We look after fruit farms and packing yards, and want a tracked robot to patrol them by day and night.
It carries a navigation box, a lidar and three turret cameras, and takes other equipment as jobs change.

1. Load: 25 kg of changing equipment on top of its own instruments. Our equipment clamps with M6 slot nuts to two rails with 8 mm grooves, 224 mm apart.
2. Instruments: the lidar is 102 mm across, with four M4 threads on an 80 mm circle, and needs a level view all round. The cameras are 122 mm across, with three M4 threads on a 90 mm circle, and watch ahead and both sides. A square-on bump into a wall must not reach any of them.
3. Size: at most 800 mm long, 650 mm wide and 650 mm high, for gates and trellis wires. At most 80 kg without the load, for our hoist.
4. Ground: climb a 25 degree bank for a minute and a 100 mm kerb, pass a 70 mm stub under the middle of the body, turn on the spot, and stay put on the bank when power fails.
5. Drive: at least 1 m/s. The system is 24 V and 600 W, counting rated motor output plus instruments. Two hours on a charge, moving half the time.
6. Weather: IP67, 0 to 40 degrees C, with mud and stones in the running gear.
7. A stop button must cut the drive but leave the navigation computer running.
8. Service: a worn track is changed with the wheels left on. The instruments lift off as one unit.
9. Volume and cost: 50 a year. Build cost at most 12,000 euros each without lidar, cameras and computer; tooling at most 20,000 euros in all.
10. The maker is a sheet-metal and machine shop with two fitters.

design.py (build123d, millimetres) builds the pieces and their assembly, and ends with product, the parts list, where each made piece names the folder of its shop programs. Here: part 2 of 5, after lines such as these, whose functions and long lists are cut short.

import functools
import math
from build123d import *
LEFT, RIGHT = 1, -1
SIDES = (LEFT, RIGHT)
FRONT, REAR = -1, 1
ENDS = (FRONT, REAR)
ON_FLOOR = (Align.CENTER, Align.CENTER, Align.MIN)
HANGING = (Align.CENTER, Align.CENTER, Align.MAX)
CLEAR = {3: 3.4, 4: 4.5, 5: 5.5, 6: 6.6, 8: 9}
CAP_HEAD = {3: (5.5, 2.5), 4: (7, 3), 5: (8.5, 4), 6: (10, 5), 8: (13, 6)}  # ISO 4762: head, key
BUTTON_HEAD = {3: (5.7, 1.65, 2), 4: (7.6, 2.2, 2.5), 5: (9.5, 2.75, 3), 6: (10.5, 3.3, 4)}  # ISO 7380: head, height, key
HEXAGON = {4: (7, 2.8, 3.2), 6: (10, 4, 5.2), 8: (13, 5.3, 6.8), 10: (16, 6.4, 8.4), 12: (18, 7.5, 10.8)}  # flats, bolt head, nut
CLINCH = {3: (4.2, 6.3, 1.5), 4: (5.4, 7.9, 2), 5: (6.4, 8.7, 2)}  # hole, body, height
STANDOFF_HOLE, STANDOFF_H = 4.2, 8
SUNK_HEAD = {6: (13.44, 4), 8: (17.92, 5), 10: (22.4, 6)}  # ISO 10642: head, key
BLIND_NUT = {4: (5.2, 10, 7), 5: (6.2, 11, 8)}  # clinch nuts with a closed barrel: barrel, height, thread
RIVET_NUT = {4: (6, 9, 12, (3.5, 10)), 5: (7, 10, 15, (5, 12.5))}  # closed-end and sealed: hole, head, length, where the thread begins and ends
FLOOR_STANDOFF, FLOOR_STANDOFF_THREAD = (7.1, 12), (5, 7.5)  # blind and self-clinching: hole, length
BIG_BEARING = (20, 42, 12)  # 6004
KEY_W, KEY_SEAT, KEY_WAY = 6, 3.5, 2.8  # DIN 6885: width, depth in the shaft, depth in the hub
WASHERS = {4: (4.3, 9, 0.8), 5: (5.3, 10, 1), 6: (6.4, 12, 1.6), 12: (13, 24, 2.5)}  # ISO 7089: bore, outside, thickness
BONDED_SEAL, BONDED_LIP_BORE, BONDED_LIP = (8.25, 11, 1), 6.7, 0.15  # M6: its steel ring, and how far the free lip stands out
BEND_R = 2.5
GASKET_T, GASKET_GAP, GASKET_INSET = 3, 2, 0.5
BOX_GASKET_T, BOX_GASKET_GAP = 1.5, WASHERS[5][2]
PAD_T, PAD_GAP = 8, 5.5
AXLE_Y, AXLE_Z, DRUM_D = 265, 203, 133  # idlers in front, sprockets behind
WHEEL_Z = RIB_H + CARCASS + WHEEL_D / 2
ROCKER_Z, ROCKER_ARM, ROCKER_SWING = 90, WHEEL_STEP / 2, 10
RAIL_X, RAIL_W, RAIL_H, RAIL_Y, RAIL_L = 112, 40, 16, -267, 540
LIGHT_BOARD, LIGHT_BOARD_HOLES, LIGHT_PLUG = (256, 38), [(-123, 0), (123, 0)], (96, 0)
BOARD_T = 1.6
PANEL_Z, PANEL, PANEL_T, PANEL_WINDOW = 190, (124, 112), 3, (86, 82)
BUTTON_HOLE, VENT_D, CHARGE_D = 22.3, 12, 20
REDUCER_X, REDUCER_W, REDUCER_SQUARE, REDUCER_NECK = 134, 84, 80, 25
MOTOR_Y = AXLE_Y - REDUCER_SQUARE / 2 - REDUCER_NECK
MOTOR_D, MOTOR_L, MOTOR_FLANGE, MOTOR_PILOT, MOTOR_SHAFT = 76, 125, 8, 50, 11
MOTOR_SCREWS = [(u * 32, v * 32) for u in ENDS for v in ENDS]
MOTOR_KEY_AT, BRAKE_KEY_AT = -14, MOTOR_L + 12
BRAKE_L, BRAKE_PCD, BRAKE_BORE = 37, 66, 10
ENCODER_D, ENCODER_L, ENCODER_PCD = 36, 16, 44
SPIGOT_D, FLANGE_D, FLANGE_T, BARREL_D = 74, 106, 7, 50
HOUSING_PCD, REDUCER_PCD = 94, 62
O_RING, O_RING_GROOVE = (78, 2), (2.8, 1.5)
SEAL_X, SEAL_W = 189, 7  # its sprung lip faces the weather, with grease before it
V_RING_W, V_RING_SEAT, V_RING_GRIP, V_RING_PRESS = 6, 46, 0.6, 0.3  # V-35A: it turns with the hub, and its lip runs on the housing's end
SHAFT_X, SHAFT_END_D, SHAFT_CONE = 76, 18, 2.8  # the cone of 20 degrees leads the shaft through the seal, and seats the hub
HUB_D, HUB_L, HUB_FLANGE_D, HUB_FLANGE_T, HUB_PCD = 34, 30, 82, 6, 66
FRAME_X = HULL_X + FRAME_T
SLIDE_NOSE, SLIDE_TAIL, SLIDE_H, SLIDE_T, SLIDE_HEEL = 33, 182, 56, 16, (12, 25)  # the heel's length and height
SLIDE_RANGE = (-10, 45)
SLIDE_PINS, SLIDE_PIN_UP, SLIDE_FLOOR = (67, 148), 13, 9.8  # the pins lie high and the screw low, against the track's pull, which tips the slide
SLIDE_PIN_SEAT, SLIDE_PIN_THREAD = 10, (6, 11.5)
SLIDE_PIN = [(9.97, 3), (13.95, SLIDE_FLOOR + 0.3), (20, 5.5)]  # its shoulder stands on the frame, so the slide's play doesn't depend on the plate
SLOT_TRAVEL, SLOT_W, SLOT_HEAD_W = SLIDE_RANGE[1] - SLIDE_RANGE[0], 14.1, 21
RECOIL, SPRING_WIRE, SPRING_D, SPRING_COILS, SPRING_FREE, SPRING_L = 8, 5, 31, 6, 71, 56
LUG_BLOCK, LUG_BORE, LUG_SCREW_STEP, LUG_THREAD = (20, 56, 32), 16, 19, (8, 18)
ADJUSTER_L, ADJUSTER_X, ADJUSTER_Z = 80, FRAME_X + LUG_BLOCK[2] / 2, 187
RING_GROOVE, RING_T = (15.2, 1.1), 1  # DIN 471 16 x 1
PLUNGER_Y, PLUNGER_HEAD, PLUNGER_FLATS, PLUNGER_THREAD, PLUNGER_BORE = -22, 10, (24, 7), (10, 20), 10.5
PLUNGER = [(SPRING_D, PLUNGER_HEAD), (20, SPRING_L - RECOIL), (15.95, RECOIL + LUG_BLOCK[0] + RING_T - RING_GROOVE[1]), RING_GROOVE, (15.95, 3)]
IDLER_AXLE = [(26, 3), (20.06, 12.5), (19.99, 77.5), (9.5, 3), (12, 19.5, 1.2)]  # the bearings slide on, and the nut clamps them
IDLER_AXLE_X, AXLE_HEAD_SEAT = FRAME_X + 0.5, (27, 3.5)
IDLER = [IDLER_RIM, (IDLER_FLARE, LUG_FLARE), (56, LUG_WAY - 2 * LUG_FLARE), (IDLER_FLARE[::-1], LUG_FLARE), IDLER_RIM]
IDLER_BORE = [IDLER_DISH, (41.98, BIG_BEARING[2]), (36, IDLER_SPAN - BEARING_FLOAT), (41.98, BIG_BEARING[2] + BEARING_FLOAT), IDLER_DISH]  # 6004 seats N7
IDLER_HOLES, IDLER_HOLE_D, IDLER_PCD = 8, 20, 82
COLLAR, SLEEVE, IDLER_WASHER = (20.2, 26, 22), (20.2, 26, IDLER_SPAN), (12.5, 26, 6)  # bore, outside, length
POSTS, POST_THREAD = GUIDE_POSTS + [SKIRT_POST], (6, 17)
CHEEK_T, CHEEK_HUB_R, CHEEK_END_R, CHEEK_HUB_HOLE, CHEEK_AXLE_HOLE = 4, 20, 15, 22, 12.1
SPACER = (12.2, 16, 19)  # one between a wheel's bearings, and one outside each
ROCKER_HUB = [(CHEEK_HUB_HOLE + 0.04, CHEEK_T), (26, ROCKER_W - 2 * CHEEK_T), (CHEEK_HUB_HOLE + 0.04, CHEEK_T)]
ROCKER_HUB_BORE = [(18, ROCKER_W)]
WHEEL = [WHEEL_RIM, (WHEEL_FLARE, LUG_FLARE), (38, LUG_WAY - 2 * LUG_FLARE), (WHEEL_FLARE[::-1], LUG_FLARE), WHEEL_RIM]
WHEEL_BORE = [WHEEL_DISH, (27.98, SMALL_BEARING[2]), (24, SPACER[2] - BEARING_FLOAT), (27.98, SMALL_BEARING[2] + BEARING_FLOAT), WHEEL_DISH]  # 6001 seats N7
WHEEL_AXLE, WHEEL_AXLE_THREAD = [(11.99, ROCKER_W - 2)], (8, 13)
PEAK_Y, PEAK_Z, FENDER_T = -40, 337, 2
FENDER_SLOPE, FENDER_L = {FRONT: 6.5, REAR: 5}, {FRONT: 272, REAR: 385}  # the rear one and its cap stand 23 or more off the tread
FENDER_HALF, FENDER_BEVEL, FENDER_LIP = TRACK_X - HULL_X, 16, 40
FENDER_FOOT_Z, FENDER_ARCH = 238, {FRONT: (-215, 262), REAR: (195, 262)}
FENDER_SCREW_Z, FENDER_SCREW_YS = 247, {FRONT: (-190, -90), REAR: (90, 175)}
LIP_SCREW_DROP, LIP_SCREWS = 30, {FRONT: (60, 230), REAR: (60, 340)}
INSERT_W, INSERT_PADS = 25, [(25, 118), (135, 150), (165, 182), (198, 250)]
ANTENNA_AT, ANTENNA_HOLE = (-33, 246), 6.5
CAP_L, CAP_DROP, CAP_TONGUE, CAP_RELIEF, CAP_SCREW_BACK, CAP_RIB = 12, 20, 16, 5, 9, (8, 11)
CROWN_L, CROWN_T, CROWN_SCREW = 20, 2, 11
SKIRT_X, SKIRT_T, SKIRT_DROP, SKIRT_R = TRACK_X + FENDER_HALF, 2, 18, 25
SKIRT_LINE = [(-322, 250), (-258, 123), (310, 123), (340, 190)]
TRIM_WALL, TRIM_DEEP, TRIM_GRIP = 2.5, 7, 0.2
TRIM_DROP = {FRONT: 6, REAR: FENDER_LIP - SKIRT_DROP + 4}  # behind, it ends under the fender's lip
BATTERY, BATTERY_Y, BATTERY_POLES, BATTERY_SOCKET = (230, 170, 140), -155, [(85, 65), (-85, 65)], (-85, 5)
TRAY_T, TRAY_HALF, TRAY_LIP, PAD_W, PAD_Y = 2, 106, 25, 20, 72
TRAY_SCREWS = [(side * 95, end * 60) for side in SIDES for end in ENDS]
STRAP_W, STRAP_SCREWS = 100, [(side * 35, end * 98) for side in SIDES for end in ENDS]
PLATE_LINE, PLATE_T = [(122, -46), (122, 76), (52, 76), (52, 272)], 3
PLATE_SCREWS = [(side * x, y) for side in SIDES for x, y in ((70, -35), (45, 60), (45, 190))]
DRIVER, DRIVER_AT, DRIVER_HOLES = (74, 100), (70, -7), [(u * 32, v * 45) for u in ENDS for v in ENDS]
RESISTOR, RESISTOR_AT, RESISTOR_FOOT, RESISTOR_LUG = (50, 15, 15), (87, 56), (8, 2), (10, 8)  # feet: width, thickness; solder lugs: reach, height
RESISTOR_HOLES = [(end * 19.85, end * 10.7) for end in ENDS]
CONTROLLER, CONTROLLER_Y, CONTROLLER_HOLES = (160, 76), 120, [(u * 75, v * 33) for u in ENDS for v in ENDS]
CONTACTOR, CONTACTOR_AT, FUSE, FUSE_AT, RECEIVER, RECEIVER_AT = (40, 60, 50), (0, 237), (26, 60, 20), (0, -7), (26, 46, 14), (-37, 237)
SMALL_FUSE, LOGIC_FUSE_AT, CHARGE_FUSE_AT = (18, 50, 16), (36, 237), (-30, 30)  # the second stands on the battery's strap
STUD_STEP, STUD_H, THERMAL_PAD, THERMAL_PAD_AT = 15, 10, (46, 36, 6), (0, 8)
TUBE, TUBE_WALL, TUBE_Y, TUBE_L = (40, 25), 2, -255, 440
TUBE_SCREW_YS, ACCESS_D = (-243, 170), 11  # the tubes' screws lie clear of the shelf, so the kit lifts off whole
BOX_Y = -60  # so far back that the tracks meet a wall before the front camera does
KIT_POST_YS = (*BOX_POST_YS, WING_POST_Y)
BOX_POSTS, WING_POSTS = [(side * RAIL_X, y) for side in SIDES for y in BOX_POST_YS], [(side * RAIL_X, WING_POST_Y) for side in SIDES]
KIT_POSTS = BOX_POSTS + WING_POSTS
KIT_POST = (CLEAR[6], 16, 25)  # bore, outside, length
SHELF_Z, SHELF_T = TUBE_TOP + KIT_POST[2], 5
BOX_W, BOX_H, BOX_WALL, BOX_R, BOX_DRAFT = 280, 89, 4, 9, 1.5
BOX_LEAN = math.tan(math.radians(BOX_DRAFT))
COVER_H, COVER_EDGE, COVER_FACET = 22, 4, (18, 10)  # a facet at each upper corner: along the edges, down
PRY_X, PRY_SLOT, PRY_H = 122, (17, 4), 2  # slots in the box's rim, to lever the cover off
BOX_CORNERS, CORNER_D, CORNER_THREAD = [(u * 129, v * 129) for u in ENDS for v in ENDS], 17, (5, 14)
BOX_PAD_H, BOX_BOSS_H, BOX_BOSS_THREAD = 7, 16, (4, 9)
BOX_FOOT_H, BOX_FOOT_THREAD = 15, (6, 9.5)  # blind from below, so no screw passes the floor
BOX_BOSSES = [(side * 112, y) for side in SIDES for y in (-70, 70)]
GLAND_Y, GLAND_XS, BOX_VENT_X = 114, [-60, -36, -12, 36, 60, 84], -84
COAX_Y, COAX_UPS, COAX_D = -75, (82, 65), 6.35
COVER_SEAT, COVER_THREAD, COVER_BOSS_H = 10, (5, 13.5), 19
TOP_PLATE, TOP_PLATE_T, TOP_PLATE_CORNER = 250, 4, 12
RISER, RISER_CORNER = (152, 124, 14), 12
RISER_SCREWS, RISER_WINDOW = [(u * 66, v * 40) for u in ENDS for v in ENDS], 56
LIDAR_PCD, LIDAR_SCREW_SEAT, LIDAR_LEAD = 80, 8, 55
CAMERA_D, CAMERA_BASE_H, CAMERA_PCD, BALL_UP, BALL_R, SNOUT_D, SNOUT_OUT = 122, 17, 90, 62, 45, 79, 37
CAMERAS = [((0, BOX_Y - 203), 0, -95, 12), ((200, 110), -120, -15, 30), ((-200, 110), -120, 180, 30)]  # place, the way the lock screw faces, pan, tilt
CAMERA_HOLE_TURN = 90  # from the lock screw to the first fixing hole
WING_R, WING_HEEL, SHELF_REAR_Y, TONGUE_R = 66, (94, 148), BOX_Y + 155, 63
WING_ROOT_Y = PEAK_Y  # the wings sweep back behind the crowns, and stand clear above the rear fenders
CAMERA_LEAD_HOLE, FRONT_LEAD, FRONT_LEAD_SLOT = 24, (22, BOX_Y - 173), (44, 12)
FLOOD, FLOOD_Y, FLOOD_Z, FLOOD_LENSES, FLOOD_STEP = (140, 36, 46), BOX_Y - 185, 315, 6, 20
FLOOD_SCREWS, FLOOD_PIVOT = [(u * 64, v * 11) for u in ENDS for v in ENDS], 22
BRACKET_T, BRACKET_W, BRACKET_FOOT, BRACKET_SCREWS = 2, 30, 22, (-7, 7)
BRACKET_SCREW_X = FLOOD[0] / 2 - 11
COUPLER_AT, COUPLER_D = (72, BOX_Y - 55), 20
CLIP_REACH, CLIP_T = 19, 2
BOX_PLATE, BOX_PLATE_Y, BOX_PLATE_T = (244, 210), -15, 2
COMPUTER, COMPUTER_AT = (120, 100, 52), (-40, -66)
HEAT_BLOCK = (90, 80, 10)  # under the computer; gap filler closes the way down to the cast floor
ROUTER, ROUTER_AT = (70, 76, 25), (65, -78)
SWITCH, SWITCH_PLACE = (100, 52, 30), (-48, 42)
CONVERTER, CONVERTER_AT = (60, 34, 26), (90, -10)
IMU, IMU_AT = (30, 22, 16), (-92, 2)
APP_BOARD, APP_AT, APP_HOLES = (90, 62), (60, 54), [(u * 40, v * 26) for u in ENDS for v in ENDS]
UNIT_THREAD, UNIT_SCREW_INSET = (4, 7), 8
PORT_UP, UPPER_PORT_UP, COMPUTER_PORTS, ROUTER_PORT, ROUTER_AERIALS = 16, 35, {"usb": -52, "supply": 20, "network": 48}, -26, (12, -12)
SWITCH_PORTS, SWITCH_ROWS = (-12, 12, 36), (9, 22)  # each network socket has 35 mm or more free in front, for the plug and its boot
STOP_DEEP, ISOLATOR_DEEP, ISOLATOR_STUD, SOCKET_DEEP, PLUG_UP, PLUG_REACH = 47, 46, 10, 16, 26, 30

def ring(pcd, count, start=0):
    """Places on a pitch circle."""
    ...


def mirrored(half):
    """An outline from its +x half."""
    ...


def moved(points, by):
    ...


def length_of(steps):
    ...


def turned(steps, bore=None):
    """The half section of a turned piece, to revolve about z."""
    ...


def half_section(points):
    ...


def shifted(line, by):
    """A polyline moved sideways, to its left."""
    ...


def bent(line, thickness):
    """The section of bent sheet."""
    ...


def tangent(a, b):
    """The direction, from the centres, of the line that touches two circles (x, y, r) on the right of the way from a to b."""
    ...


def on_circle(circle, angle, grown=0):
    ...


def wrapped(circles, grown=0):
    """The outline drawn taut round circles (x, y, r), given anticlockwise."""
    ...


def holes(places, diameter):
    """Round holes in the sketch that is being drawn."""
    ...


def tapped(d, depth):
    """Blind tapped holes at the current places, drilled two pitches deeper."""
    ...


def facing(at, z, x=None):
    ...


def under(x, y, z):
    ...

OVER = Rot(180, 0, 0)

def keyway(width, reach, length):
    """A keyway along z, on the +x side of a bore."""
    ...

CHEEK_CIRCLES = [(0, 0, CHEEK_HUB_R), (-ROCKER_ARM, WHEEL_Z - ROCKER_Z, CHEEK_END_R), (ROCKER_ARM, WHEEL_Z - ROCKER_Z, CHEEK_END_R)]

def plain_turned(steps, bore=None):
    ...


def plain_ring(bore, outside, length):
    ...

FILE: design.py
def slide_outline():
    with BuildSketch() as outline:
        with Locations(((SLIDE_TAIL - SLIDE_NOSE) / 2, 0)):
            RectangleRounded(SLIDE_NOSE + SLIDE_TAIL, SLIDE_H, 3)
    return outline.sketch


def slot_middles(side):
    return [(along - sum(SLIDE_RANGE) / 2, side * SLIDE_PIN_UP) for along in SLIDE_PINS]


def idler_slide(side):
    """It runs in grease on the frame and its two pins; the tension screw's head bears on the heel."""
    with BuildPart() as slide:
        extrude(slide_outline(), SLIDE_HEEL[1])
        with Locations((SLIDE_TAIL - SLIDE_HEEL[0], 0, SLIDE_T)):
            Box(SLIDE_NOSE + SLIDE_TAIL, SLIDE_H, SLIDE_HEEL[1], align=(Align.MAX, Align.CENTER, Align.MIN), mode=Mode.SUBTRACT)
        for floor, width in ((0, SLOT_W), (SLIDE_FLOOR, SLOT_HEAD_W)):
            with BuildSketch(Plane.XY.offset(floor)):
                with Locations(*slot_middles(side)):
                    SlotCenterToCenter(SLOT_TRAVEL, width)
            extrude(amount=SLIDE_T, mode=Mode.SUBTRACT)
        with Locations(OVER):
            CounterBoreHole(BIG_BEARING[0] / 2, AXLE_HEAD_SEAT[0] / 2, AXLE_HEAD_SEAT[1])
    return slide.part


def make_left_idler_slide():
    return idler_slide(LEFT)


def make_right_idler_slide():
    return idler_slide(RIGHT)


def make_slide_pin():
    with BuildPart() as pin:
        revolve(turned(SLIDE_PIN), Axis.Z)
        with Locations(OVER):
            tapped(*SLIDE_PIN_THREAD)
    return pin.part


def make_tension_lug():
    with BuildPart() as block:
        Box(*LUG_BLOCK, align=ON_FLOOR)
        with Locations(*[under(0, end * LUG_SCREW_STEP, 0) for end in ENDS]):
            tapped(*LUG_THREAD)
        with Locations(facing((0, 0, ADJUSTER_X - FRAME_X), (1, 0, 0))):
            Hole(LUG_BORE / 2)
    return block.part


def make_recoil_plunger():
    """The tension screw runs into its head. Its shoulder meets the lug before the spring closes; a circlip behind the lug keeps the preload."""
    with BuildPart() as plunger:
        revolve(turned(PLUNGER), Axis.Z)
        with Locations((0, 0, length_of(PLUNGER))):
            CounterBoreHole(PLUNGER_THREAD[0] / 2, PLUNGER_BORE / 2, length_of(PLUNGER) - PLUNGER_THREAD[1])
        with GridLocations(PLUNGER_FLATS[0] + SPRING_D, 0, 2, 1):  # spanner flats
            Box(SPRING_D, SPRING_D, PLUNGER_FLATS[1], align=ON_FLOOR, mode=Mode.SUBTRACT)
    return plunger.part


def make_recoil_spring():
    return plain_ring(SPRING_D - 2 * SPRING_WIRE, SPRING_D, SPRING_L)


def make_idler_axle():
    return plain_turned(IDLER_AXLE)


def make_idler_collar():
    return plain_ring(*COLLAR)


def make_idler_washer():
    return plain_ring(*IDLER_WASHER)


def make_idler_sleeve():
    return plain_ring(*SLEEVE)


def make_idler():
    with BuildPart() as idler:
        revolve(turned(IDLER, IDLER_BORE), Axis.Z)
        with Locations(*ring(IDLER_PCD, IDLER_HOLES)):
            Hole(IDLER_HOLE_D / 2)
    return idler.part


def make_rocker_cheek():
    with BuildPart() as cheek:
        with BuildSketch():
            add(wrapped(CHEEK_CIRCLES))
            holes([(0, 0)], CHEEK_HUB_HOLE)
            holes([circle[:2] for circle in CHEEK_CIRCLES[1:]], CHEEK_AXLE_HOLE)
            with Locations((0, WHEEL_Z - ROCKER_Z)):
                SlotOverall(60, 16, mode=Mode.SUBTRACT)
        extrude(amount=CHEEK_T / 2, both=True)
    return cheek.part


def make_rocker_hub():
    return plain_turned(ROCKER_HUB, ROCKER_HUB_BORE)


def make_road_wheel():
    return plain_turned(WHEEL, WHEEL_BORE)


def make_wheel_axle():
    with BuildPart() as axle:
        revolve(turned(WHEEL_AXLE), Axis.Z)
        with Locations(OVER, (0, 0, length_of(WHEEL_AXLE))):
            tapped(*WHEEL_AXLE_THREAD)
    return axle.part


def make_wheel_spacer():
    return plain_ring(*SPACER)


# ---------------------------------------------------------------- fenders and skirts


def on_slope(end, x=0, along=0, up=0):
    """A place on a fender's front or rear slope, measured from the peak; its z is square to the sheet."""
    return Rot(-end * FENDER_SLOPE[end], 0, 0) * Pos(x, end * along, up)


def fender_end(end):
    """The middle of a fender's top edge at its end: z points on along the fender, y up."""
    return on_slope(end, 0, FENDER_L[end]) * facing((0, 0, 0), (0, end, 0), (-end, 0, 0))


CAP_SCREWS = [facing((side * (FENDER_HALF - FENDER_BEVEL / 2), -abs(side) * FENDER_BEVEL / 2, -CAP_SCREW_BACK), (side, 1, 0), (0, 0, 1)) for side in (*SIDES, 0)]


def fender_top(drop):
    """The flat top and the two bevels, from the outer side to the inner."""
    return mirrored([(FENDER_HALF, -drop), (FENDER_HALF, -FENDER_BEVEL), (FENDER_HALF - FENDER_BEVEL, 0)])


def left_fender(end):
    section = fender_top(FENDER_LIP)[:-1] + [(-FENDER_HALF, -120)]
    wall = Plane.YZ.offset(-FENDER_HALF)
    arch_y, arch_z = FENDER_ARCH[end]
    with BuildPart() as fender:
        extrude(fender_end(end) * (bent(section, FENDER_T) if end == FRONT else bent([(-x, y) for x, y in section[::-1]], FENDER_T)), -FENDER_L[end] - 20)
        split(bisect_by=Plane(origin=(0, end * 0.3, 0), z_dir=(0, end, 0)))
        with BuildSketch(wall):  # the inner wall's lower edge, arched over the wheel
            with Locations((-PEAK_Y, -PEAK_Z)):
                Polygon((-end * 400, FENDER_FOOT_Z), (arch_y - end * 8, FENDER_FOOT_Z), (arch_y + end * 8, arch_z), (end * 400, arch_z), (end * 400, 100), (-end * 400, 100), align=None)
                with Locations(*[(y, FENDER_SCREW_Z) for y in FENDER_SCREW_YS[end]]):
                    Circle(CLEAR[5] / 2)
        extrude(amount=FENDER_T, both=True, mode=Mode.SUBTRACT)
        with Locations(on_slope(end, 0, CROWN_SCREW), *[on_slope(end, FENDER_HALF, along, -LIP_SCREW_DROP) * Rot(0, 90, 0) for along in LIP_SCREWS[end]]):
            Hole(CLINCH[4][0] / 2, 2 * FENDER_T)
        with Locations(*[fender_end(end) * place for place in CAP_SCREWS]):
            Hole(CLEAR[3] / 2, 2 * FENDER_T)
        if end == FRONT:
            with Locations(on_slope(end, *ANTENNA_AT)):
                Hole(ANTENNA_HOLE / 2, 2 * FENDER_T)
            extrude(on_slope(end) * insert_pads(0.3), -FENDER_T, mode=Mode.SUBTRACT)
    return fender.part


def right_fender(end):
    with BuildPart() as fender:
        mirror(left_fender(end), Plane.YZ)
    return fender.part


def make_left_front_fender():
    return left_fender(FRONT)


def make_left_rear_fender():
    return left_fender(REAR)


def make_right_front_fender():
    return right_fender(FRONT)


def make_right_rear_fender():
    return right_fender(REAR)


def insert_pads(play):
    with BuildSketch() as pads:
        for near, far in INSERT_PADS:
            with Locations((0, -(near + far) / 2)):
                RectangleRounded(INSERT_W + 2 * play, far - near + 2 * play, 2 + play)
    return pads.sketch


def make_fender_insert():
    """Bonded under the fender; its pads stand through the windows."""
    near, far = INSERT_PADS[0][0] - 4, INSERT_PADS[-1][1] + 4
    with BuildPart() as insert:
        with BuildSketch():
            with Locations((0, -(near + far) / 2)):
                RectangleRounded(INSERT_W + 10, far - near, 3)
        extrude(amount=-2)
        extrude(insert_pads(0), FENDER_T + 0.5)
    return insert.part


def make_fender_cap():
    half = FENDER_HALF - FENDER_BEVEL
    with BuildPart() as cap:
        for out, inset in ((0, 0), (CAP_L - 4, 0), (CAP_L, 2.5)):
            with BuildSketch(Plane.XY.offset(out)):
                Polygon(*mirrored([(FENDER_HALF - inset, -CAP_DROP), (FENDER_HALF - inset, -FENDER_BEVEL - inset / 2), (half - inset / 2, -inset)]), align=None)
        loft(ruled=True)
        with BuildSketch(Plane.XY.offset(CAP_L)):  # louvre grooves
            for drop in (7, 11.5, 16):
                with Locations((0, -drop)):
                    Rectangle(2 * (half + drop - 9), 2.5)
        extrude(amount=-3, mode=Mode.SUBTRACT)
        with BuildSketch() as tongue:
            Polygon(*shifted(fender_top(CAP_DROP), FENDER_T), align=None)
            fillet(tongue.vertices().filter_by(lambda v: v.Y > 1 - CAP_DROP), BEND_R + 0.5)
            with Locations((0, -CAP_DROP)):
                Rectangle(2 * (half - 8), 2 * (CAP_DROP - FENDER_T - 3), mode=Mode.SUBTRACT)
            with Locations((0, -FENDER_T - CAP_RIB[1] / 2)):  # for the middle screw
                Rectangle(*CAP_RIB)
        extrude(amount=-CAP_TONGUE)
        with Locations(Pos(0, -CAP_DROP, -CAP_TONGUE) * Rot(45, 0, 0)):  # the tongue's legs are cut back from the tread
            Box(2 * FENDER_HALF, CAP_RELIEF * math.sqrt(2), CAP_RELIEF * math.sqrt(2), mode=Mode.SUBTRACT)
        with Locations(*CAP_SCREWS):
            Hole(2.3 / 2, 11)
    return cap.part


def make_fender_crown():
    """A saddle that covers and ties the joint between a front and a rear fender."""
    section = [(p.X, p.Y) for p in shifted(fender_top(CAP_DROP)[1:-1], -CROWN_T)]
    with BuildPart() as crown:
        with BuildSketch(Plane.XZ) as outline:
            Polygon(*section, *fender_top(CAP_DROP)[-2:0:-1], align=None)
            fillet(outline.vertices().group_by(Axis.Y)[-1], 5)
        for end in ENDS:
            extrude(outline.sketch, CROWN_L, dir=on_slope(end, along=1).position)
        with Locations(*[on_slope(end, 0, CROWN_SCREW) for end in ENDS]):
            Hole(CLEAR[4] / 2, 2 * CROWN_T)
    return crown.part


def skirt_top(y):
    return y, PEAK_Z - SKIRT_DROP - abs(y - PEAK_Y) * math.tan(math.radians(FENDER_SLOPE[FRONT if y < PEAK_Y else REAR]))


LIP_POINTS = [on_slope(end, 0, along, -LIP_SCREW_DROP).position for end in ENDS for along in LIP_SCREWS[end]]
LIP_HOLES = [(PEAK_Y + p.Y, PEAK_Z + p.Z) for p in LIP_POINTS]


def skirt_outline():
    with BuildSketch() as outline:
        Polygon(*SKIRT_LINE, *(skirt_top(y) for y in (SKIRT_LINE[-1][0], PEAK_Y, SKIRT_LINE[0][0])), align=None)
        fillet(outline.vertices().sort_by(Axis.Y)[:4], SKIRT_R)
        fillet(outline.vertices().sort_by(Axis.Y)[-3:], 2)
    return outline.sketch


def make_skirt():
    with BuildPart() as skirt:
        with BuildSketch(Plane.YZ):
            add(skirt_outline())
            holes(POSTS, CLEAR[6])
            holes(LIP_HOLES, CLEAR[4])
        extrude(amount=SKIRT_T / 2, both=True)
    return skirt.part


# ---------------------------------------------------------------- battery clamp and electronics of the base


def make_battery_tray():
    half = BATTERY[0] / 2 + 1 + TRAY_T + BEND_R
    with BuildPart() as tray:
        extrude(Plane.XZ * bent([(-half, TRAY_LIP), (-half, 0), (half, 0), (half, TRAY_LIP)], TRAY_T), TRAY_HALF, both=True)
        with Locations(*TRAY_SCREWS):
            Hole(CLEAR[5] / 2)
        with Locations(*STRAP_SCREWS):
            Hole(CLINCH[5][0] / 2)
    return tray.part


def make_battery_strap():
    half, high = BATTERY[1] / 2 + 1, BATTERY[2] + 2 * PAD_GAP
    with BuildPart() as strap:
        extrude(Plane.YZ * bent(mirrored([(TRAY_HALF, 0), (half, 0), (half, high)])[::-1], TRAY_T), STRAP_W / 2, both=True)
        with Locations(*STRAP_SCREWS):
            Hole(CLEAR[5] / 2)
        with Locations(*unit_screws(SMALL_FUSE, CHARGE_FUSE_AT)):
            Hole(CLEAR[4] / 2)
    return strap.part


def make_battery_pad():
    with BuildPart() as pad:
        with BuildSketch():
            RectangleRounded(STRAP_W - 4, PAD_W, 3)
        extrude(amount=PAD_T)
    return pad.part


def unit_screws(size, at=(0, 0)):
    """The two screws under a bought unit, along its longer side."""
    reach = max(size[:2]) / 2 - UNIT_SCREW_INSET
    return [(at[0] + end * reach * (size[0] > size[1]), at[1] + end * reach * (size[0] <= size[1])) for end in ENDS]


DRIVER_PLACES = [Pos(side * DRIVER_AT[0], DRIVER_AT[1]) * Rot(0, 0, side * 90) for side in SIDES]  # their supply plugs face the middle
CONTROLLER_PLACE = Pos(0, CONTROLLER_Y) * Rot(0, 0, -90)
BASE_BOARDS = [*((place, DRIVER_HOLES) for place in DRIVER_PLACES), (CONTROLLER_PLACE, CONTROLLER_HOLES)]
BASE_STANDOFFS = [tuple((place * Pos(*hole)).position)[:2] for place, screws in BASE_BOARDS for hole in screws]
BASE_UNITS = [(CONTACTOR, CONTACTOR_AT), (FUSE, FUSE_AT), (SMALL_FUSE, LOGIC_FUSE_AT), (RECEIVER, RECEIVER_AT)]
BASE_UNIT_SCREWS = [p for size, at in BASE_UNITS for p in unit_screws(size, at)]
RESISTOR_PLACES = [(side * RESISTOR_AT[0], RESISTOR_AT[1]) for side in SIDES]
RESISTOR_SCREWS = [p for at in RESISTOR_PLACES for p in moved(RESISTOR_HOLES, at)]


def make_equipment_plate():
    with BuildPart() as plate:
        with BuildSketch() as outline:
            Polygon(*mirrored(PLATE_LINE), align=None)
            fillet(outline.vertices(), 4)
            holes(PLATE_SCREWS, CLEAR[5])
            holes(BASE_STANDOFFS, STANDOFF_HOLE)
            holes(BASE_UNIT_SCREWS, CLEAR[4])
            holes(RESISTOR_SCREWS, CLINCH[3][0])
        extrude(amount=PLATE_T)
    return plate.part


def bare_board(size, screws):
    with BuildPart() as board:
        with BuildSketch():
            Rectangle(*size)
            holes(screws, 3.2)
        extrude(amount=BOARD_T)
    return board.part


def make_driver_board():
    return bare_board(DRIVER, DRIVER_HOLES)


def make_controller_board():
    return bare_board(CONTROLLER, CONTROLLER_HOLES)


def make_light_board():
    return bare_board(LIGHT_BOARD, LIGHT_BOARD_HOLES)


def make_application_board():
    return bare_board(APP_BOARD, APP_HOLES)


# ---------------------------------------------------------------- navigation kit


def make_support_tube():
    with BuildPart() as tube:
        with BuildSketch(Plane.XZ):
            RectangleRounded(*TUBE, 2.5)
            RectangleRounded(TUBE[0] - 2 * TUBE_WALL, TUBE[1] - 2 * TUBE_WALL, 0.5, mode=Mode.SUBTRACT)
        extrude(amount=-TUBE_L)
        for ys, wall in ((TUBE_SCREW_YS, -1), (KIT_POST_YS, 1)):  # each screw hole faces a hole for head and key
            with Locations(*[(0, y - TUBE_Y, wall * TUBE[1] / 2) for y in ys]):
                Hole(CLEAR[6] / 2, 2 * TUBE_WALL)
            with Locations(*[(0, y - TUBE_Y, -wall * TUBE[1] / 2) for y in ys]):
                Hole(ACCESS_D / 2, 2 * TUBE_WALL)
    return tube.part


def make_box_post():
    return plain_ring(*KIT_POST)


CAMERA_SCREWS = [p for at, turn, _, _ in CAMERAS for p in moved(ring(CAMERA_PCD, 3, turn + CAMERA_HOLE_TURN), at)]
BRACKET_Y = FLOOD_Y + FLOOD_PIVOT
BRACKET_HOLES = [(side * BRACKET_SCREW_X, BRACKET_Y + along) for side in SIDES for along in BRACKET_SCREWS]
CLIP_AT = (COUPLER_AT[0], COUPLER_AT[1] + CLIP_REACH)


def make_shelf():
    (front, *_), (wing, *_) = CAMERAS[:2]
    half, nose = BOX_W / 2 - 2, BOX_Y - BOX_W / 2 + 2
    tongue_angle = -15
    wing_circle = (*wing, WING_R)
    lead, trail = tangent((half, WING_ROOT_Y, 0), wing_circle), tangent(wing_circle, (*WING_HEEL, 0))
    with BuildPart() as shelf:
        with BuildSketch():
            with BuildLine():
                RadiusArc((0, front[1] - TONGUE_R), on_circle((*front, TONGUE_R), tongue_angle), -TONGUE_R)
                Polyline(on_circle((*front, TONGUE_R), tongue_angle), (FLOOD[0] / 2 + 8, FLOOD_Y + 6), (RAIL_X - 12, nose), (half, nose), (half, WING_ROOT_Y), on_circle(wing_circle, lead))
                ThreePointArc(*(on_circle(wing_circle, lead + (trail - lead) % 360 * part) for part in (0, 0.5, 1)))
                Polyline(on_circle(wing_circle, trail), WING_HEEL, (WING_HEEL[0] - 14, SHELF_REAR_Y), (0, SHELF_REAR_Y))
                mirror(about=Plane.YZ)
            make_face()
            with Locations((0, BOX_Y + GLAND_Y)):
                SlotCenterToCenter(GLAND_XS[-1] - BOX_VENT_X, 24, mode=Mode.SUBTRACT)
            holes(KIT_POSTS, CLEAR[6])
            holes(CAMERA_SCREWS + BRACKET_HOLES, CLEAR[4])
            holes([CLIP_AT], 4)
            holes([camera[0] for camera in CAMERAS[1:]], CAMERA_LEAD_HOLE)
            with Locations(FRONT_LEAD):
                SlotOverall(*FRONT_LEAD_SLOT, rotation=90, mode=Mode.SUBTRACT)
        extrude(amount=SHELF_T)
    return shelf.part


def make_flood_bracket():
    """Its z points away from the lamp's end, its y up."""
    high = SHELF_Z - FLOOD_Z
    with BuildPart() as bracket:
        extrude(Plane.YZ * bent([(-FLOOD[1] / 2 + 2, BRACKET_T), (high, BRACKET_T), (high, -BRACKET_FOOT)][::-1], BRACKET_T), BRACKET_W / 2, both=True)
        fillet(bracket.edges().group_by(Axis.Y)[0].filter_by(Axis.Z), 8)
        Hole(CLEAR[5] / 2)
        with Locations(*[facing((along, high, BRACKET_SCREW_X - FLOOD[0] / 2), (0, 1, 0)) for along in BRACKET_SCREWS]):
            Hole(CLINCH[4][0] / 2)
    return bracket.part


def box_outline(inset):
    with BuildSketch() as outline:
        RectangleRounded(BOX_W - 2 * inset, BOX_W - 2 * inset, BOX_R)
    return outline.sketch


def box_room(inset, posts):
    """The inside of the box or its cover, with a post in each corner."""
    with BuildSketch() as room:
        Rectangle(BOX_W - 2 * inset, BOX_W - 2 * inset)
        with Locations(*[(x + math.copysign(posts, x) / 2, y + math.copysign(posts, y) / 2) for x, y in BOX_CORNERS]):
            RectangleRounded(2 * posts, 2 * posts, CORNER_D / 2, mode=Mode.SUBTRACT)
        fillet(room.vertices().filter_by(lambda v: max(abs(v.X), abs(v.Y)) > BOX_W / 2 - inset - 0.01), 3)
    return room.sketch


def cast_block(high, stock):
    with BuildPart() as block:
        loft([box_outline(high * BOX_LEAN), Pos(0, 0, high + stock) * box_outline(-stock * BOX_LEAN)])
    return block.part


def cast_tub(high, stock):
    """A drafted tub with corner posts, its floor on z = 0 and its rim at the given height."""
    with BuildPart() as tub:
        add(cast_block(high, stock))
        loft([Pos(0, 0, z) * box_room(BOX_WALL + (high - z) * BOX_LEAN, CORNER_D + 2 * (high - z) * BOX_LEAN) for z in (BOX_WALL, high + stock)], mode=Mode.SUBTRACT)
        fillet(tub.edges().filter_by_position(Axis.Z, BOX_WALL - 0.01, BOX_WALL + 0.01), 2.5)
    return tub.part


def roots(tub):
    """The edges where pads and bosses meet the floor."""
    floor = tub.faces().filter_by_position(Axis.Z, BOX_WALL - 0.01, BOX_WALL + 0.01).sort_by(SortBy.AREA)[-1]
    return [edge for wire in floor.inner_wires() for edge in wire.edges()]


BOX_FEET = moved(BOX_POSTS, (0, -BOX_Y))
PRY_PLACES = [(side * PRY_X, end * BOX_W / 2) for side in SIDES for end in ENDS]
PORT_PLACES = [(x, GLAND_Y) for x in (BOX_VENT_X, *GLAND_XS)]
COAX_PLACES = [facing((BOX_W / 2 - (BOX_H - up) * BOX_LEAN, COAX_Y, up), (1, 0, -BOX_LEAN)) for up in COAX_UPS]

def box_casting(stock=0):
    with BuildPart() as box:
        add(cast_tub(BOX_H, stock))
        fillet(box.edges().group_by(Axis.Z)[0], 2)
        with BuildSketch(Plane.XY.offset(BOX_WALL)):
            with Locations((0, GLAND_Y)):
                SlotCenterToCenter(GLAND_XS[-1] - BOX_VENT_X, 22)
        extrude(amount=BOX_PAD_H - BOX_WALL, taper=10)
        with Locations(*[(x, y, BOX_WALL) for x, y in BOX_BOSSES]):
            Cone(6.5, 5.5, BOX_BOSS_H - BOX_WALL, align=ON_FLOOR)
        with Locations(*[(x, y, BOX_WALL) for x, y in BOX_FEET]):
            Cone(7.5, 6.5, BOX_FOOT_H - BOX_WALL, align=ON_FLOOR)
        fillet(roots(box.part), 2)
    return box.part


def make_box():
    with BuildPart() as box:
        add(box_casting())
        with Locations(*[(x, y, BOX_H) for x, y in BOX_CORNERS]):
            tapped(*CORNER_THREAD)
        with Locations(*[(x, y, BOX_BOSS_H) for x, y in BOX_BOSSES]):
            tapped(*BOX_BOSS_THREAD)
        with Locations(*[under(x, y, 0) for x, y in BOX_FEET]):
            tapped(*BOX_FOOT_THREAD)
        with Locations(*PORT_PLACES):
            Hole(VENT_D / 2, BOX_BOSS_H)  # M12 x 1.5 for the glands and the vent
        with Locations(*COAX_PLACES):
            Hole(ANTENNA_HOLE / 2, 2 * BOX_WALL)
        with BuildSketch(Plane.XY.offset(BOX_H)):
            with Locations(*PRY_PLACES):
                SlotOverall(*PRY_SLOT)
        extrude(amount=-PRY_H, mode=Mode.SUBTRACT)
    return box.part


def cover_casting(stock=0):
    with BuildPart() as cover:
        add(cast_tub(COVER_H, stock))
        fillet(cover.edges().group_by(Axis.Z)[0], COVER_EDGE)
        along, down = COVER_FACET
        for u, v in ((u, v) for u in ENDS for v in ENDS):
            split(bisect_by=Plane(origin=(u * BOX_W / 2, v * BOX_W / 2, down), z_dir=(-u * down, -v * down, along)))
        with Locations(*[(x, y, BOX_WALL) for x, y in RISER_SCREWS]):
            Cone(7, 6, COVER_BOSS_H - BOX_WALL, align=ON_FLOOR)
        fillet(roots(cover.part), 2)
    return cover.part


def make_box_cover():
    """Drawn as it is cast, with its top on z = 0."""
    with BuildPart() as cover:
        add(cover_casting())
        with Locations(*[under(x, y, 0) for x, y in BOX_CORNERS]):
            CounterBoreHole(CLEAR[5] / 2, 10 / 2, COVER_SEAT)
        with Locations(*[under(x, y, 0) for x, y in RISER_SCREWS]):
            tapped(*COVER_THREAD)
    return cover.part


def make_box_gasket():
    with BuildPart() as gasket:
        with BuildSketch():
            add(box_outline(0.3))
            add(box_room(BOX_WALL + 1, CORNER_D), mode=Mode.SUBTRACT)
            holes(BOX_CORNERS, WASHERS[5][1] + GASKET_INSET)
        extrude(amount=BOX_GASKET_T)
    return gasket.part


BOX_UNITS = [(COMPUTER, COMPUTER_AT), (ROUTER, ROUTER_AT), (SWITCH, SWITCH_PLACE), (CONVERTER, CONVERTER_AT), (IMU, IMU_AT)]
BOX_UNIT_SCREWS = [p for size, at in BOX_UNITS for p in unit_screws(size, at)]
APP_STANDOFFS = moved(APP_HOLES, APP_AT)


def make_box_plate():
    with BuildPart() as plate:
        with BuildSketch() as outline:
            with Locations((0, BOX_PLATE_Y)):
                Rectangle(*BOX_PLATE)
            chamfer(outline.vertices(), 10)
            holes(BOX_BOSSES + BOX_UNIT_SCREWS, CLEAR[4])
            holes(APP_STANDOFFS, STANDOFF_HOLE)
        extrude(amount=BOX_PLATE_T)
    return plate.part


def make_heat_block():
    with BuildPart() as block:
        Box(*HEAT_BLOCK, align=ON_FLOOR)
    return block.part


def make_top_plate():
    with BuildPart() as plate:
        with BuildSketch() as outline:
            Rectangle(TOP_PLATE, TOP_PLATE)
            chamfer(outline.vertices(), TOP_PLATE_CORNER)
            holes(RISER_SCREWS, CLEAR[5])
        extrude(amount=TOP_PLATE_T)
    return plate.part


def riser_outline():
    with BuildSketch() as outline:
        Rectangle(*RISER[:2])
        chamfer(outline.vertices(), RISER_CORNER)
    return outline.sketch


def make_lidar_riser():
    with BuildPart() as riser:
        extrude(riser_outline(), RISER[2])
        Hole(RISER_WINDOW / 2)
        with Locations(*RISER_SCREWS):
            Hole(CLEAR[5] / 2)
        with Locations(*[under(x, y, 0) for x, y in ring(LIDAR_PCD, 4, 45)]):
            CounterBoreHole(CLEAR[4] / 2, 8 / 2, LIDAR_SCREW_SEAT)
    return riser.part


# ---------------------------------------------------------------- standard parts


def shank(d, length):
    """A screw's shank, from z = 0 down, with its point."""
    tip = min(0.12 * d, 0.6)
    revolve(half_section([(0, 0), (0, -length), (d / 2 - tip, -length), (d / 2, tip - length), (d / 2, 0)]), Axis.Z)


def hexagon(flats, low, high, mode=Mode.ADD):
    with BuildSketch(Plane.XY.offset(low)) as outline:
        RegularPolygon(flats / 2, 6, major_radius=False)
    extrude(outline.sketch, high - low, mode=mode)


def make_cap_screw(d, length):
    head, key = CAP_HEAD[d]
    with BuildPart() as screw:
        Cylinder(head / 2, d, align=ON_FLOOR)
        chamfer(screw.edges().group_by(Axis.Z)[-1], d / 12)
        hexagon(key, 0.45 * d, d, Mode.SUBTRACT)
        shank(d, length)
    return screw.part


def make_button_screw(d, length):
    head, high, key = BUTTON_HEAD[d]
    with BuildPart() as screw:
        with BuildSketch(Plane.XZ):
            with BuildLine():
                Polyline((0.22 * head, high), (0, high), (0, 0), (head / 2, 0), (head / 2, 0.15 * high))
                RadiusArc((head / 2, 0.15 * high), (0.22 * head, high), -0.55 * head)
            make_face()
        revolve(axis=Axis.Z)
        hexagon(key, 0.4 * high, high, Mode.SUBTRACT)
        shank(d, length)
    return screw.part


def make_sunk_screw(d, length):
    """The top of its head lies on z = 0."""
    head, key = SUNK_HEAD[d]
    with BuildPart() as screw:
        Cone(d / 2, head / 2, (head - d) / 2, align=HANGING)
        shank(d, length)
        hexagon(key, -0.4 * d, 0, Mode.SUBTRACT)
    return screw.part


def make_tapping_screw(length):
    with BuildPart() as screw:
        Cylinder(5.6 / 2, 2.2, align=ON_FLOOR)
        fillet(screw.edges().group_by(Axis.Z)[-1], 1)
        with Locations(Pos(0, 0, 2.2), Pos(0, 0, 2.2) * Rot(0, 0, 90)):
            Box(3, 0.6, 2.4, mode=Mode.SUBTRACT)
        shank(2.9, length)
    return screw.part


def make_hex_bolt(d, length):
    with BuildPart() as bolt:
        hexagon(HEXAGON[d][0], 0, HEXAGON[d][1])
        shank(d, length)
    return bolt.part


def make_flange_bolt(length):
    with BuildPart() as bolt:
        revolve(half_section([(0, 0), (9, 0), (9, 1.2), (6.5, 2.6), (0, 2.6)]), Axis.Z)
        hexagon(13, 1.2, 8.1)
        shank(8, length)
    return bolt.part


def make_dowel(d, length):
    with BuildPart() as dowel:
        Cylinder(d / 2, length, align=ON_FLOOR)
        chamfer(dowel.edges().filter_by(GeomType.CIRCLE), d / 10)
    return dowel.part


def make_nut(d, insert=0):
    """A hexagon nut, with a nylon insert of that height."""
    flats, _, high = HEXAGON[d]
    with BuildPart() as nut:
        hexagon(flats, 0, high)
        if insert:
            with Locations((0, 0, high)):
                Cone(0.47 * flats, 0.4 * flats, insert, align=ON_FLOOR)
        Hole(d / 2)
    return nut.part


def make_panel_nut(d, flats, high):
    with BuildPart() as nut:
        hexagon(flats, 0, high)
        Hole(d / 2)
    return nut.part


def make_washer(bore, outside, thickness):
    return plain_ring(bore, outside, thickness)


def make_clinch_nut(d):
    with BuildPart() as nut:
        Cylinder(CLINCH[d][1] / 2, CLINCH[d][2], align=ON_FLOOR)
        Cylinder(CLINCH[d][0] / 2, 0.9, align=HANGING)
        Hole(d / 2)
    return nut.part


def make_blind_nut(d):
    """A clinch nut with a closed barrel, which keeps the water out."""
    barrel, high, thread = BLIND_NUT[d]
    with BuildPart() as nut:
        Cylinder(CLINCH[d][1] / 2, 2, align=ON_FLOOR)
        Cylinder(CLINCH[d][0] / 2, 0.9, align=HANGING)
        Cylinder(barrel / 2, high, align=ON_FLOOR)
        with Locations(under(0, 0, -0.9)):
            tapped(d, thread)
    return nut.part


def make_rivet_nut(d):
    """Its head, with the sealing ring under it, stands on z = 0 and is the gasket's stop. The collar that setting folds out isn't drawn"""
    body, head, length, (neck, thread_end) = RIVET_NUT[d]
    with BuildPart() as nut:
        Cylinder(head / 2, GASKET_GAP, align=ON_FLOOR)
        Cylinder(body / 2, length, align=HANGING)
        chamfer(nut.edges().group_by(Axis.Z)[0], 0.5)
        with Locations((0, 0, GASKET_GAP)):
            CounterBoreHole(d / 2, d / 2 + 0.3, GASKET_GAP + neck, GASKET_GAP + thread_end)
    return nut.part


def make_floor_standoff():
    """Its closed, flush head lies on z = 0."""
    with BuildPart() as standoff:
        Cylinder(FLOOR_STANDOFF[0] / 2, FLOOR_STANDOFF[1], align=ON_FLOOR)
        with Locations((0, 0, FLOOR_STANDOFF[1])):
            tapped(*FLOOR_STANDOFF_THREAD)
    return standoff.part


def make_clinch_stud(d, length):
    """Its flush head lies on z = 0."""
    with BuildPart() as stud:
        Cylinder(d / 2, length, align=ON_FLOOR)
        chamfer(stud.edges().group_by(Axis.Z)[-1], 0.45)
    return stud.part


def make_bonded_lip():
    bore, web, high = BONDED_LIP_BORE / 2, BONDED_SEAL[0] / 2, BONDED_SEAL[2]
    lower = [(bore, 0.3), (bore + 0.2, -BONDED_LIP), (bore + 0.4, -BONDED_LIP), (web, 0)]
    with BuildPart() as lip:
        revolve(half_section(lower + [(r, high - z) for r, z in lower[::-1]]), Axis.Z)
    return lip.part


def make_slot_nut():
    with BuildPart() as nut:
        with BuildSketch(Plane.YZ):
            Polygon(*mirrored([(4.35, -6.4), (6.75, -4), (6.75, 0), (3.9, 0), (3.9, 1.2)]), align=None)
        extrude(amount=11, both=True)
        Hole(6 / 2)
    return nut.part


def make_key(width, length):
    with BuildPart() as key:
        with BuildSketch():
            SlotOverall(length, width)
        extrude(amount=width)
    return key.part


def make_inner_ring(bore, outside, width):
    return make_washer(bore, bore + 0.32 * (outside - bore), width)


def make_outer_ring(bore, outside, width):
    return make_washer(bore + 0.32 * (outside - bore) + 0.6, outside, width)


def make_circlip():
    with BuildPart() as clip:
        with BuildSketch():
            Circle(44.5 / 2)
            holes([(0, -0.7)], 37.7)
            with Locations((-5.5, -18.4), (5.5, -18.4)):
                Circle(2.8)
                Circle(1.25, mode=Mode.SUBTRACT)
            with Locations((0, -20)):
                Rectangle(6, 10, mode=Mode.SUBTRACT)
        extrude(amount=1.75)
    return clip.part


def make_plunger_circlip():
    """DIN 471, as it sits in its groove."""
    inner, back, ear, gap = RING_GROOVE[0] / 2, 2.2, 3.7, 3.3
    with BuildPart() as clip:
        with BuildSketch():
            with Locations((0, 0.2 * back)):
                Circle(inner + 0.8 * back)
            Rectangle(gap + 2 * 3.4, inner + ear, align=(Align.CENTER, Align.MAX))
            Circle(inner + ear, mode=Mode.INTERSECT)
            holes([(0, 0)], RING_GROOVE[0])
            Rectangle(gap, inner + ear, align=(Align.CENTER, Align.MAX), mode=Mode.SUBTRACT)
            holes([(side * 3.35, -9) for side in SIDES], 1.7)
        extrude(amount=RING_T)
    return clip.part


def make_v_ring():
    """Its back lies on z = 0. Its bore is smaller than the hub, onto which it is stretched."""
    seat, bore, lip = HUB_D / 2, HUB_D / 2 - V_RING_GRIP, V_RING_W + V_RING_PRESS
    with BuildPart() as seal:
        revolve(half_section([(bore, 0), (seat + 4, 0), (seat + 4, 3.2), (seat + 1.4, 3.5), (seat + 4.2, lip - 1.1), (seat + 3.8, lip), (bore, 4.2)]), Axis.Z)
    return seal.part


def make_shaft_seal():
    """Its closed back lies on z = 0."""
    with BuildPart() as seal:
        revolve(half_section([(17, 0), (17.5, 0.7), (17.5, SEAL_W - 0.7), (17, SEAL_W), (15.6, SEAL_W), (15.4, 2), (12.1, 2), (12.6, 5.6), (11.6, 6.6), (10, 5),
                              (11.4, 2), (10, 0.7), (10, 0.3), (11.5, 0)]), Axis.Z)
    return seal.part


def make_o_ring():
    with BuildPart() as o_ring:
        Torus(sum(O_RING) / 2, O_RING[1] / 2)
    return o_ring.part


def make_bush():
    with BuildPart() as bush:
        revolve(half_section([(8, 1), (8, -11), (8.6, -11), (9, -10.2), (9, 0), (12, 0), (12, 1)]), Axis.Z)
    return bush.part


def make_gland():
    with BuildPart() as gland:
        hexagon(15, 0, 3.5)
        revolve(half_section([(0, -8), (6, -8), (6, 5.5), (8.35, 5.5), (8.35, 16), (8, 17), (6, 22), (0, 22)]), Axis.Z)
        Hole(6.5 / 2)
    return gland.part


def make_vent():
    with BuildPart() as vent:
        hexagon(17, 0, 3)
        Cylinder(8, 6, align=ON_FLOOR)
        Cylinder(VENT_D / 2, 7, align=HANGING)
        Cylinder(3, 7, align=HANGING, mode=Mode.SUBTRACT)
    return vent.part


def make_edge_trim():
    """A red U profile, pushed on round the skirt's front, lower and rear edges."""
    with BuildPart() as trim:
        with BuildSketch(Plane.YZ):
            add(offset(skirt_outline(), TRIM_WALL, mode=Mode.PRIVATE))
            add(offset(skirt_outline(), -TRIM_DEEP, kind=Kind.INTERSECTION, mode=Mode.PRIVATE), mode=Mode.SUBTRACT)
            Polygon(*((y, skirt_top(y)[1] - TRIM_DROP[FRONT]) for y in (-400, SKIRT_LINE[0][0] + TRIM_DEEP)), (SKIRT_LINE[0][0] + 20, SKIRT_LINE[0][1]), (SKIRT_LINE[-1][0] - 20, SKIRT_LINE[-1][1]),
                    *((y, skirt_top(y)[1] - TRIM_DROP[REAR]) for y in (SKIRT_LINE[-1][0] - TRIM_DEEP, 400)), (400, 400), (-400, 400), align=None, mode=Mode.SUBTRACT)
        extrude(amount=SKIRT_T / 2 + TRIM_WALL, both=True)
        extrude(Plane.YZ * skirt_outline(), SKIRT_T / 2 - TRIM_GRIP, both=True, mode=Mode.SUBTRACT)
    return trim.part


# ---------------------------------------------------------------- bought drive units

INPUT = facing((MOTOR_Y - AXLE_Y, 0, -REDUCER_W / 2), (-1, 0, 0))  # the motor's seat on the reducer
OUTPUT_COLLAR, INPUT_COLLAR = (18, 8, -12), (13, 8, -34)


def make_reducer_case():
    """Its output face lies on z = 0, and the motor stands toward -x."""
    with BuildPart() as case:
        with BuildSketch(Plane.XY.offset(-6)):
            RectangleRounded(REDUCER_SQUARE, REDUCER_SQUARE, 12)
        extrude(amount=6 - REDUCER_W)
        Cylinder(SPIGOT_D / 2, 6, align=HANGING)
        Cylinder(41.96 / 2, 2, align=ON_FLOOR)
        with Locations(INPUT):
            Cylinder(34, REDUCER_NECK, align=HANGING)
        with BuildSketch(INPUT):
            RectangleRounded(REDUCER_SQUARE, REDUCER_SQUARE, 8)
        extrude(amount=-12)
        with Locations(INPUT):
            Cylinder(MOTOR_PILOT / 2 + 0.02, 3, align=HANGING, mode=Mode.SUBTRACT)
            Cylinder(22.4 / 2, AXLE_Y - MOTOR_Y, align=HANGING, mode=Mode.SUBTRACT)
            with Locations(*MOTOR_SCREWS):
                Hole(5 / 2, 12)
        for seat, (radius, width, along) in ((Pos(), OUTPUT_COLLAR), (INPUT, INPUT_COLLAR)):
            with Locations(seat * Pos(0, 0, along)):
                Cylinder(radius + 0.1, width + 0.2, mode=Mode.SUBTRACT)
        Hole(30.2 / 2)
        with Locations(*ring(REDUCER_PCD, 4, 45)):
            tapped(6, 14)
    return case.part


def make_reducer_output():
    with BuildPart() as sleeve:
        Cylinder(30 / 2, REDUCER_W, align=ON_FLOOR)
        with Locations((0, 0, REDUCER_W + OUTPUT_COLLAR[2])):
            Cylinder(*OUTPUT_COLLAR[:2])
        Hole(SHAFT_END_D / 2)
        keyway(KEY_W, SHAFT_END_D / 2 + KEY_WAY, REDUCER_W)
    return sleeve.part


def make_reducer_input():
    with BuildPart() as pinion:
        with Locations((0, 0, -4)):
            Cylinder(22 / 2, AXLE_Y - MOTOR_Y - 19.2, align=HANGING)
        with Locations((0, 0, INPUT_COLLAR[2])):
            Cylinder(*INPUT_COLLAR[:2])
        with Locations((0, 0, -26)):
            Cylinder(MOTOR_SHAFT / 2, 26, align=ON_FLOOR, mode=Mode.SUBTRACT)
            keyway(4, MOTOR_SHAFT / 2 + 1.8, 26)
    return pinion.part


BRUSH_CAPS = [facing((end * MOTOR_D / 2, 0, MOTOR_L - 18), (end, 0, 0)) for end in ENDS]  # above and below, where the brushes can be drawn
BRUSH_CAP_H = 7


def make_motor_case():
    with BuildPart() as case:
        with BuildSketch():
            RectangleRounded(REDUCER_SQUARE, REDUCER_SQUARE, 8)
            holes(MOTOR_SCREWS, CLEAR[5])
        extrude(amount=MOTOR_FLANGE)
        Cylinder(MOTOR_D / 2, MOTOR_L, align=ON_FLOOR)
        Cylinder(MOTOR_PILOT / 2, 2, align=HANGING)
        with Locations(*BRUSH_CAPS):
            Cylinder(8, 2 * BRUSH_CAP_H)
        with Locations((0, 0, 14)):
            Cylinder(26, MOTOR_L - 30, align=ON_FLOOR, mode=Mode.SUBTRACT)
        Hole(12.1 / 2)
        with Locations(*[(x, y, MOTOR_L) for x, y in ring(BRAKE_PCD, 3)]):
            tapped(4, 10)
    return case.part


def key_seat(shaft, width, depth, along, length):
    with BuildSketch(Plane.YZ.offset(shaft / 2 - depth)) as seat:
        with Locations((0, along)):
            SlotOverall(length, width, rotation=90)
    extrude(seat.sketch, width, mode=Mode.SUBTRACT)


def make_motor_armature():
    tail = MOTOR_L + BRAKE_L
    with BuildPart() as armature:
        revolve(half_section([(0, -24), (MOTOR_SHAFT / 2, -24), (MOTOR_SHAFT / 2, -3), (6, -3), (6, 14.2), (9, 14.2), (9, 20), (25, 20), (25, 88), (13, 92),
                              (13, MOTOR_L - 16.2), (6, MOTOR_L - 16.2), (6, MOTOR_L), (BRAKE_BORE / 2, MOTOR_L), (BRAKE_BORE / 2, tail), (3, tail), (3, tail + 10), (0, tail + 10)]), Axis.Z)
        key_seat(MOTOR_SHAFT, 4, 2.5, MOTOR_KEY_AT, 16)
        key_seat(BRAKE_BORE, 3, 1.8, BRAKE_KEY_AT, 10)
    return armature.part


def make_brake_body():
    with BuildPart() as body:
        Cylinder(MOTOR_D / 2, BRAKE_L, align=ON_FLOOR)
        chamfer(body.edges().group_by(Axis.Z)[-1], 0.8)
        with BuildSketch(Plane.XY.offset(5)):  # the disc's room, between flange and armature plate
            Circle(MOTOR_D / 2)
            holes(ring(BRAKE_PCD, 3), 7)
        extrude(amount=5.7, mode=Mode.SUBTRACT)
        Hole(19 / 2)
        with Locations(*ring(BRAKE_PCD, 3)):
            Hole(4.3 / 2)
        with Locations(*[(x, y, BRAKE_L) for x, y in ring(ENCODER_PCD, 2, 90)]):
            tapped(3, 7)
    return body.part


def make_brake_disc():
    with BuildPart() as disc:
        revolve(half_section([(BRAKE_BORE / 2, 5.1), (28.5, 5.1), (28.5, 10.6), (9, 10.6), (9, 19), (BRAKE_BORE / 2, 19)]), Axis.Z)
        keyway(3, BRAKE_BORE / 2 + 1.4, BRAKE_L)
    return disc.part


def make_encoder_case():
    with BuildPart() as case:
        with BuildSketch():
            SlotCenterToCenter(ENCODER_PCD, 9, rotation=90)
            holes(ring(ENCODER_PCD, 2, 90), CLEAR[3])
        extrude(amount=3)
        Cylinder(ENCODER_D / 2, ENCODER_L, align=ON_FLOOR)
        Cylinder(10, ENCODER_L - 4, align=ON_FLOOR, mode=Mode.SUBTRACT)
        with Locations((0, 0, ENCODER_L)):
            Box(14, 7, 4, align=ON_FLOOR)  # keyed socket
    return case.part


def make_encoder_magnet():
    return make_washer(6, 19, 8)


# ---------------------------------------------------------------- bought electrics


def unit_case(size, radius=3):
    """A bought unit's case, with two tapped holes in its underside."""
    with BuildSketch() as outline:
        RectangleRounded(*size[:2], radius)
    extrude(outline.sketch, size[2])
    with Locations(*[under(x, y, 0) for x, y in unit_screws(size)]):
        tapped(*UNIT_THREAD)


def cooling_fins(size, count):
    with Locations((0, 0, size[2])):
        with GridLocations(size[0] / (count + 1), 0, count, 1):
            Box(size[0] / (count + 1) / 2, size[1], 0.2 * size[2], align=HANGING, mode=Mode.SUBTRACT)


def ports(size, xs, up=PORT_UP):
    """Keyed sockets in a unit's rear face."""
    with Locations(*[(x, size[1] / 2, up) for x in xs]):
        Box(12, 16, 9, mode=Mode.SUBTRACT)


def make_battery():
    with BuildPart() as battery:
        Box(*BATTERY, align=ON_FLOOR)
        fillet(battery.edges().filter_by(Axis.Z), 8)
        chamfer(battery.edges().group_by(Axis.Z)[-1], 2)
        with Locations(*[(x, y, BATTERY[2]) for x, y in BATTERY_POLES]):
            Cylinder(9, 4, align=ON_FLOOR)
            Cylinder(3, STUD_H, align=ON_FLOOR)
        with Locations((*BATTERY_SOCKET, BATTERY[2])):
            Box(20, 12, 8, align=ON_FLOOR)  # charging socket
    return battery.part


def make_stud_unit(size):
    """Contactor or fuse holder, with two M6 studs on top."""
    with BuildPart() as unit:
        unit_case(size, 6)
        with Locations(*[(0, end * STUD_STEP, size[2]) for end in ENDS]):
            Cylinder(3, STUD_H, align=ON_FLOOR)
            Cylinder(5.5, 3, align=ON_FLOOR)
        with Locations((0, 0, size[2])):
            Box(size[0] - 6, 3, STUD_H - 2, align=ON_FLOOR)
    return unit.part


def make_brake_resistor():
    """Wound in a ribbed aluminium case, with two feet and a solder lug at each end."""
    with BuildPart() as resistor:
        Box(*RESISTOR, align=ON_FLOOR)
        cooling_fins(RESISTOR, 6)
        with BuildSketch():
            with Locations(*RESISTOR_HOLES):
                RectangleRounded(RESISTOR_FOOT[0] + 2, RESISTOR_FOOT[0], 1)
            holes(RESISTOR_HOLES, 3.2)
        extrude(amount=RESISTOR_FOOT[1])
        with Locations((0, 0, RESISTOR_LUG[1])):
            Cylinder(1.5, RESISTOR[0] + 2 * RESISTOR_LUG[0], rotation=(0, 90, 0))
    return resistor.part


def make_plain_unit(size):
    with BuildPart() as unit:
        unit_case(size)
        chamfer(unit.edges().group_by(Axis.Z)[-1], 1)
    return unit.part


def make_computer():
    with BuildPart() as computer:
        unit_case(COMPUTER)
        ports(COMPUTER, [COMPUTER_PORTS["network"]])
        ports(COMPUTER, [COMPUTER_PORTS["usb"], COMPUTER_PORTS["supply"]], UPPER_PORT_UP)
    return computer.part


def make_router():
    with BuildPart() as router:
        unit_case(ROUTER)
        ports(ROUTER, [ROUTER_PORT])
        with Locations(*[(0, y, ROUTER[2]) for y in ROUTER_AERIALS]):
            Cylinder(COAX_D / 2, 6, align=ON_FLOOR)
    return router.part


def make_network_switch():
    with BuildPart() as switch:
        unit_case(SWITCH)
        for up in SWITCH_ROWS:
            ports(SWITCH, SWITCH_PORTS, up)
    return switch.part


def make_converter():
    with BuildPart() as converter:
        unit_case(CONVERTER)
        cooling_fins(CONVERTER, 8)
    return converter.part


def make_thermal_pad(size):
    with BuildPart() as pad:
        Box(*size, align=ON_FLOOR)
    return pad.part


def make_stop_body():
    with BuildPart() as body:
        Cylinder(29.5 / 2, 11, align=ON_FLOOR)
        fillet(body.edges().group_by(Axis.Z)[-1], 1.2)
        Cylinder(22 / 2, 13, align=HANGING)
        with Locations((0, 0, 11)):
            Hole(9.2, 6)
    return body.part


def make_stop_head():
    with BuildPart() as head:
        with Locations((0, 0, 17)):
            Cylinder(20, 15, align=ON_FLOOR)
        fillet(head.edges().group_by(Axis.Z)[-1], 9.5)
        with Locations((0, 0, 10.2)):
            Cylinder(9, 12, align=ON_FLOOR)
    return head.part


def make_stop_contacts():
    with BuildPart() as contacts:
        with Locations((0, 0, -13)):
            Box(29.5, 29.5, 6, align=HANGING)
        with Locations((0, -5, -19), (0, 5, -19)):
            Box(38, 9.7, STOP_DEEP - 19, align=HANGING)
    return contacts.part


def make_isolator_body():
    """It comes from behind the panel; a nut in front holds it."""
    with BuildPart() as body:
        Cylinder(22 / 2, 9, align=ON_FLOOR)
        Cylinder(22 / 2, PANEL_T, align=HANGING)
        with Locations((0, 0, -PANEL_T)):
            Cylinder(19, ISOLATOR_DEEP - PANEL_T - STUD_H, align=HANGING)
        with Locations(*[(end * ISOLATOR_STUD, 0, -ISOLATOR_DEEP) for end in ENDS]):
            Cylinder(3, STUD_H, align=ON_FLOOR)
        with Locations((0, 0, 9)):
            Hole(12.2 / 2, 12)
    return body.part


def make_isolator_knob():
    with BuildPart() as knob:
        with Locations((0, 0, -2.8)):
            Cylinder(12 / 2, 12, align=ON_FLOOR)
        with Locations((0, 0, 9.2)):
            Cylinder(10.5, 3, align=ON_FLOOR)
        with BuildSketch(Plane.XY.offset(12.2)):
            SlotOverall(19, 7)
        extrude(amount=10)
    return knob.part


def make_socket(d, poles):
    with BuildPart() as socket:
        hexagon(d + 4, 0, 3)
        Cylinder(d / 2, 13, align=ON_FLOOR)
        Cylinder(d / 2, SOCKET_DEEP, align=HANGING)
        with Locations(*[(x, y, 13) for x, y in ring(d - 9, poles, 45)]):
            Hole(1, 8)
    return socket.part
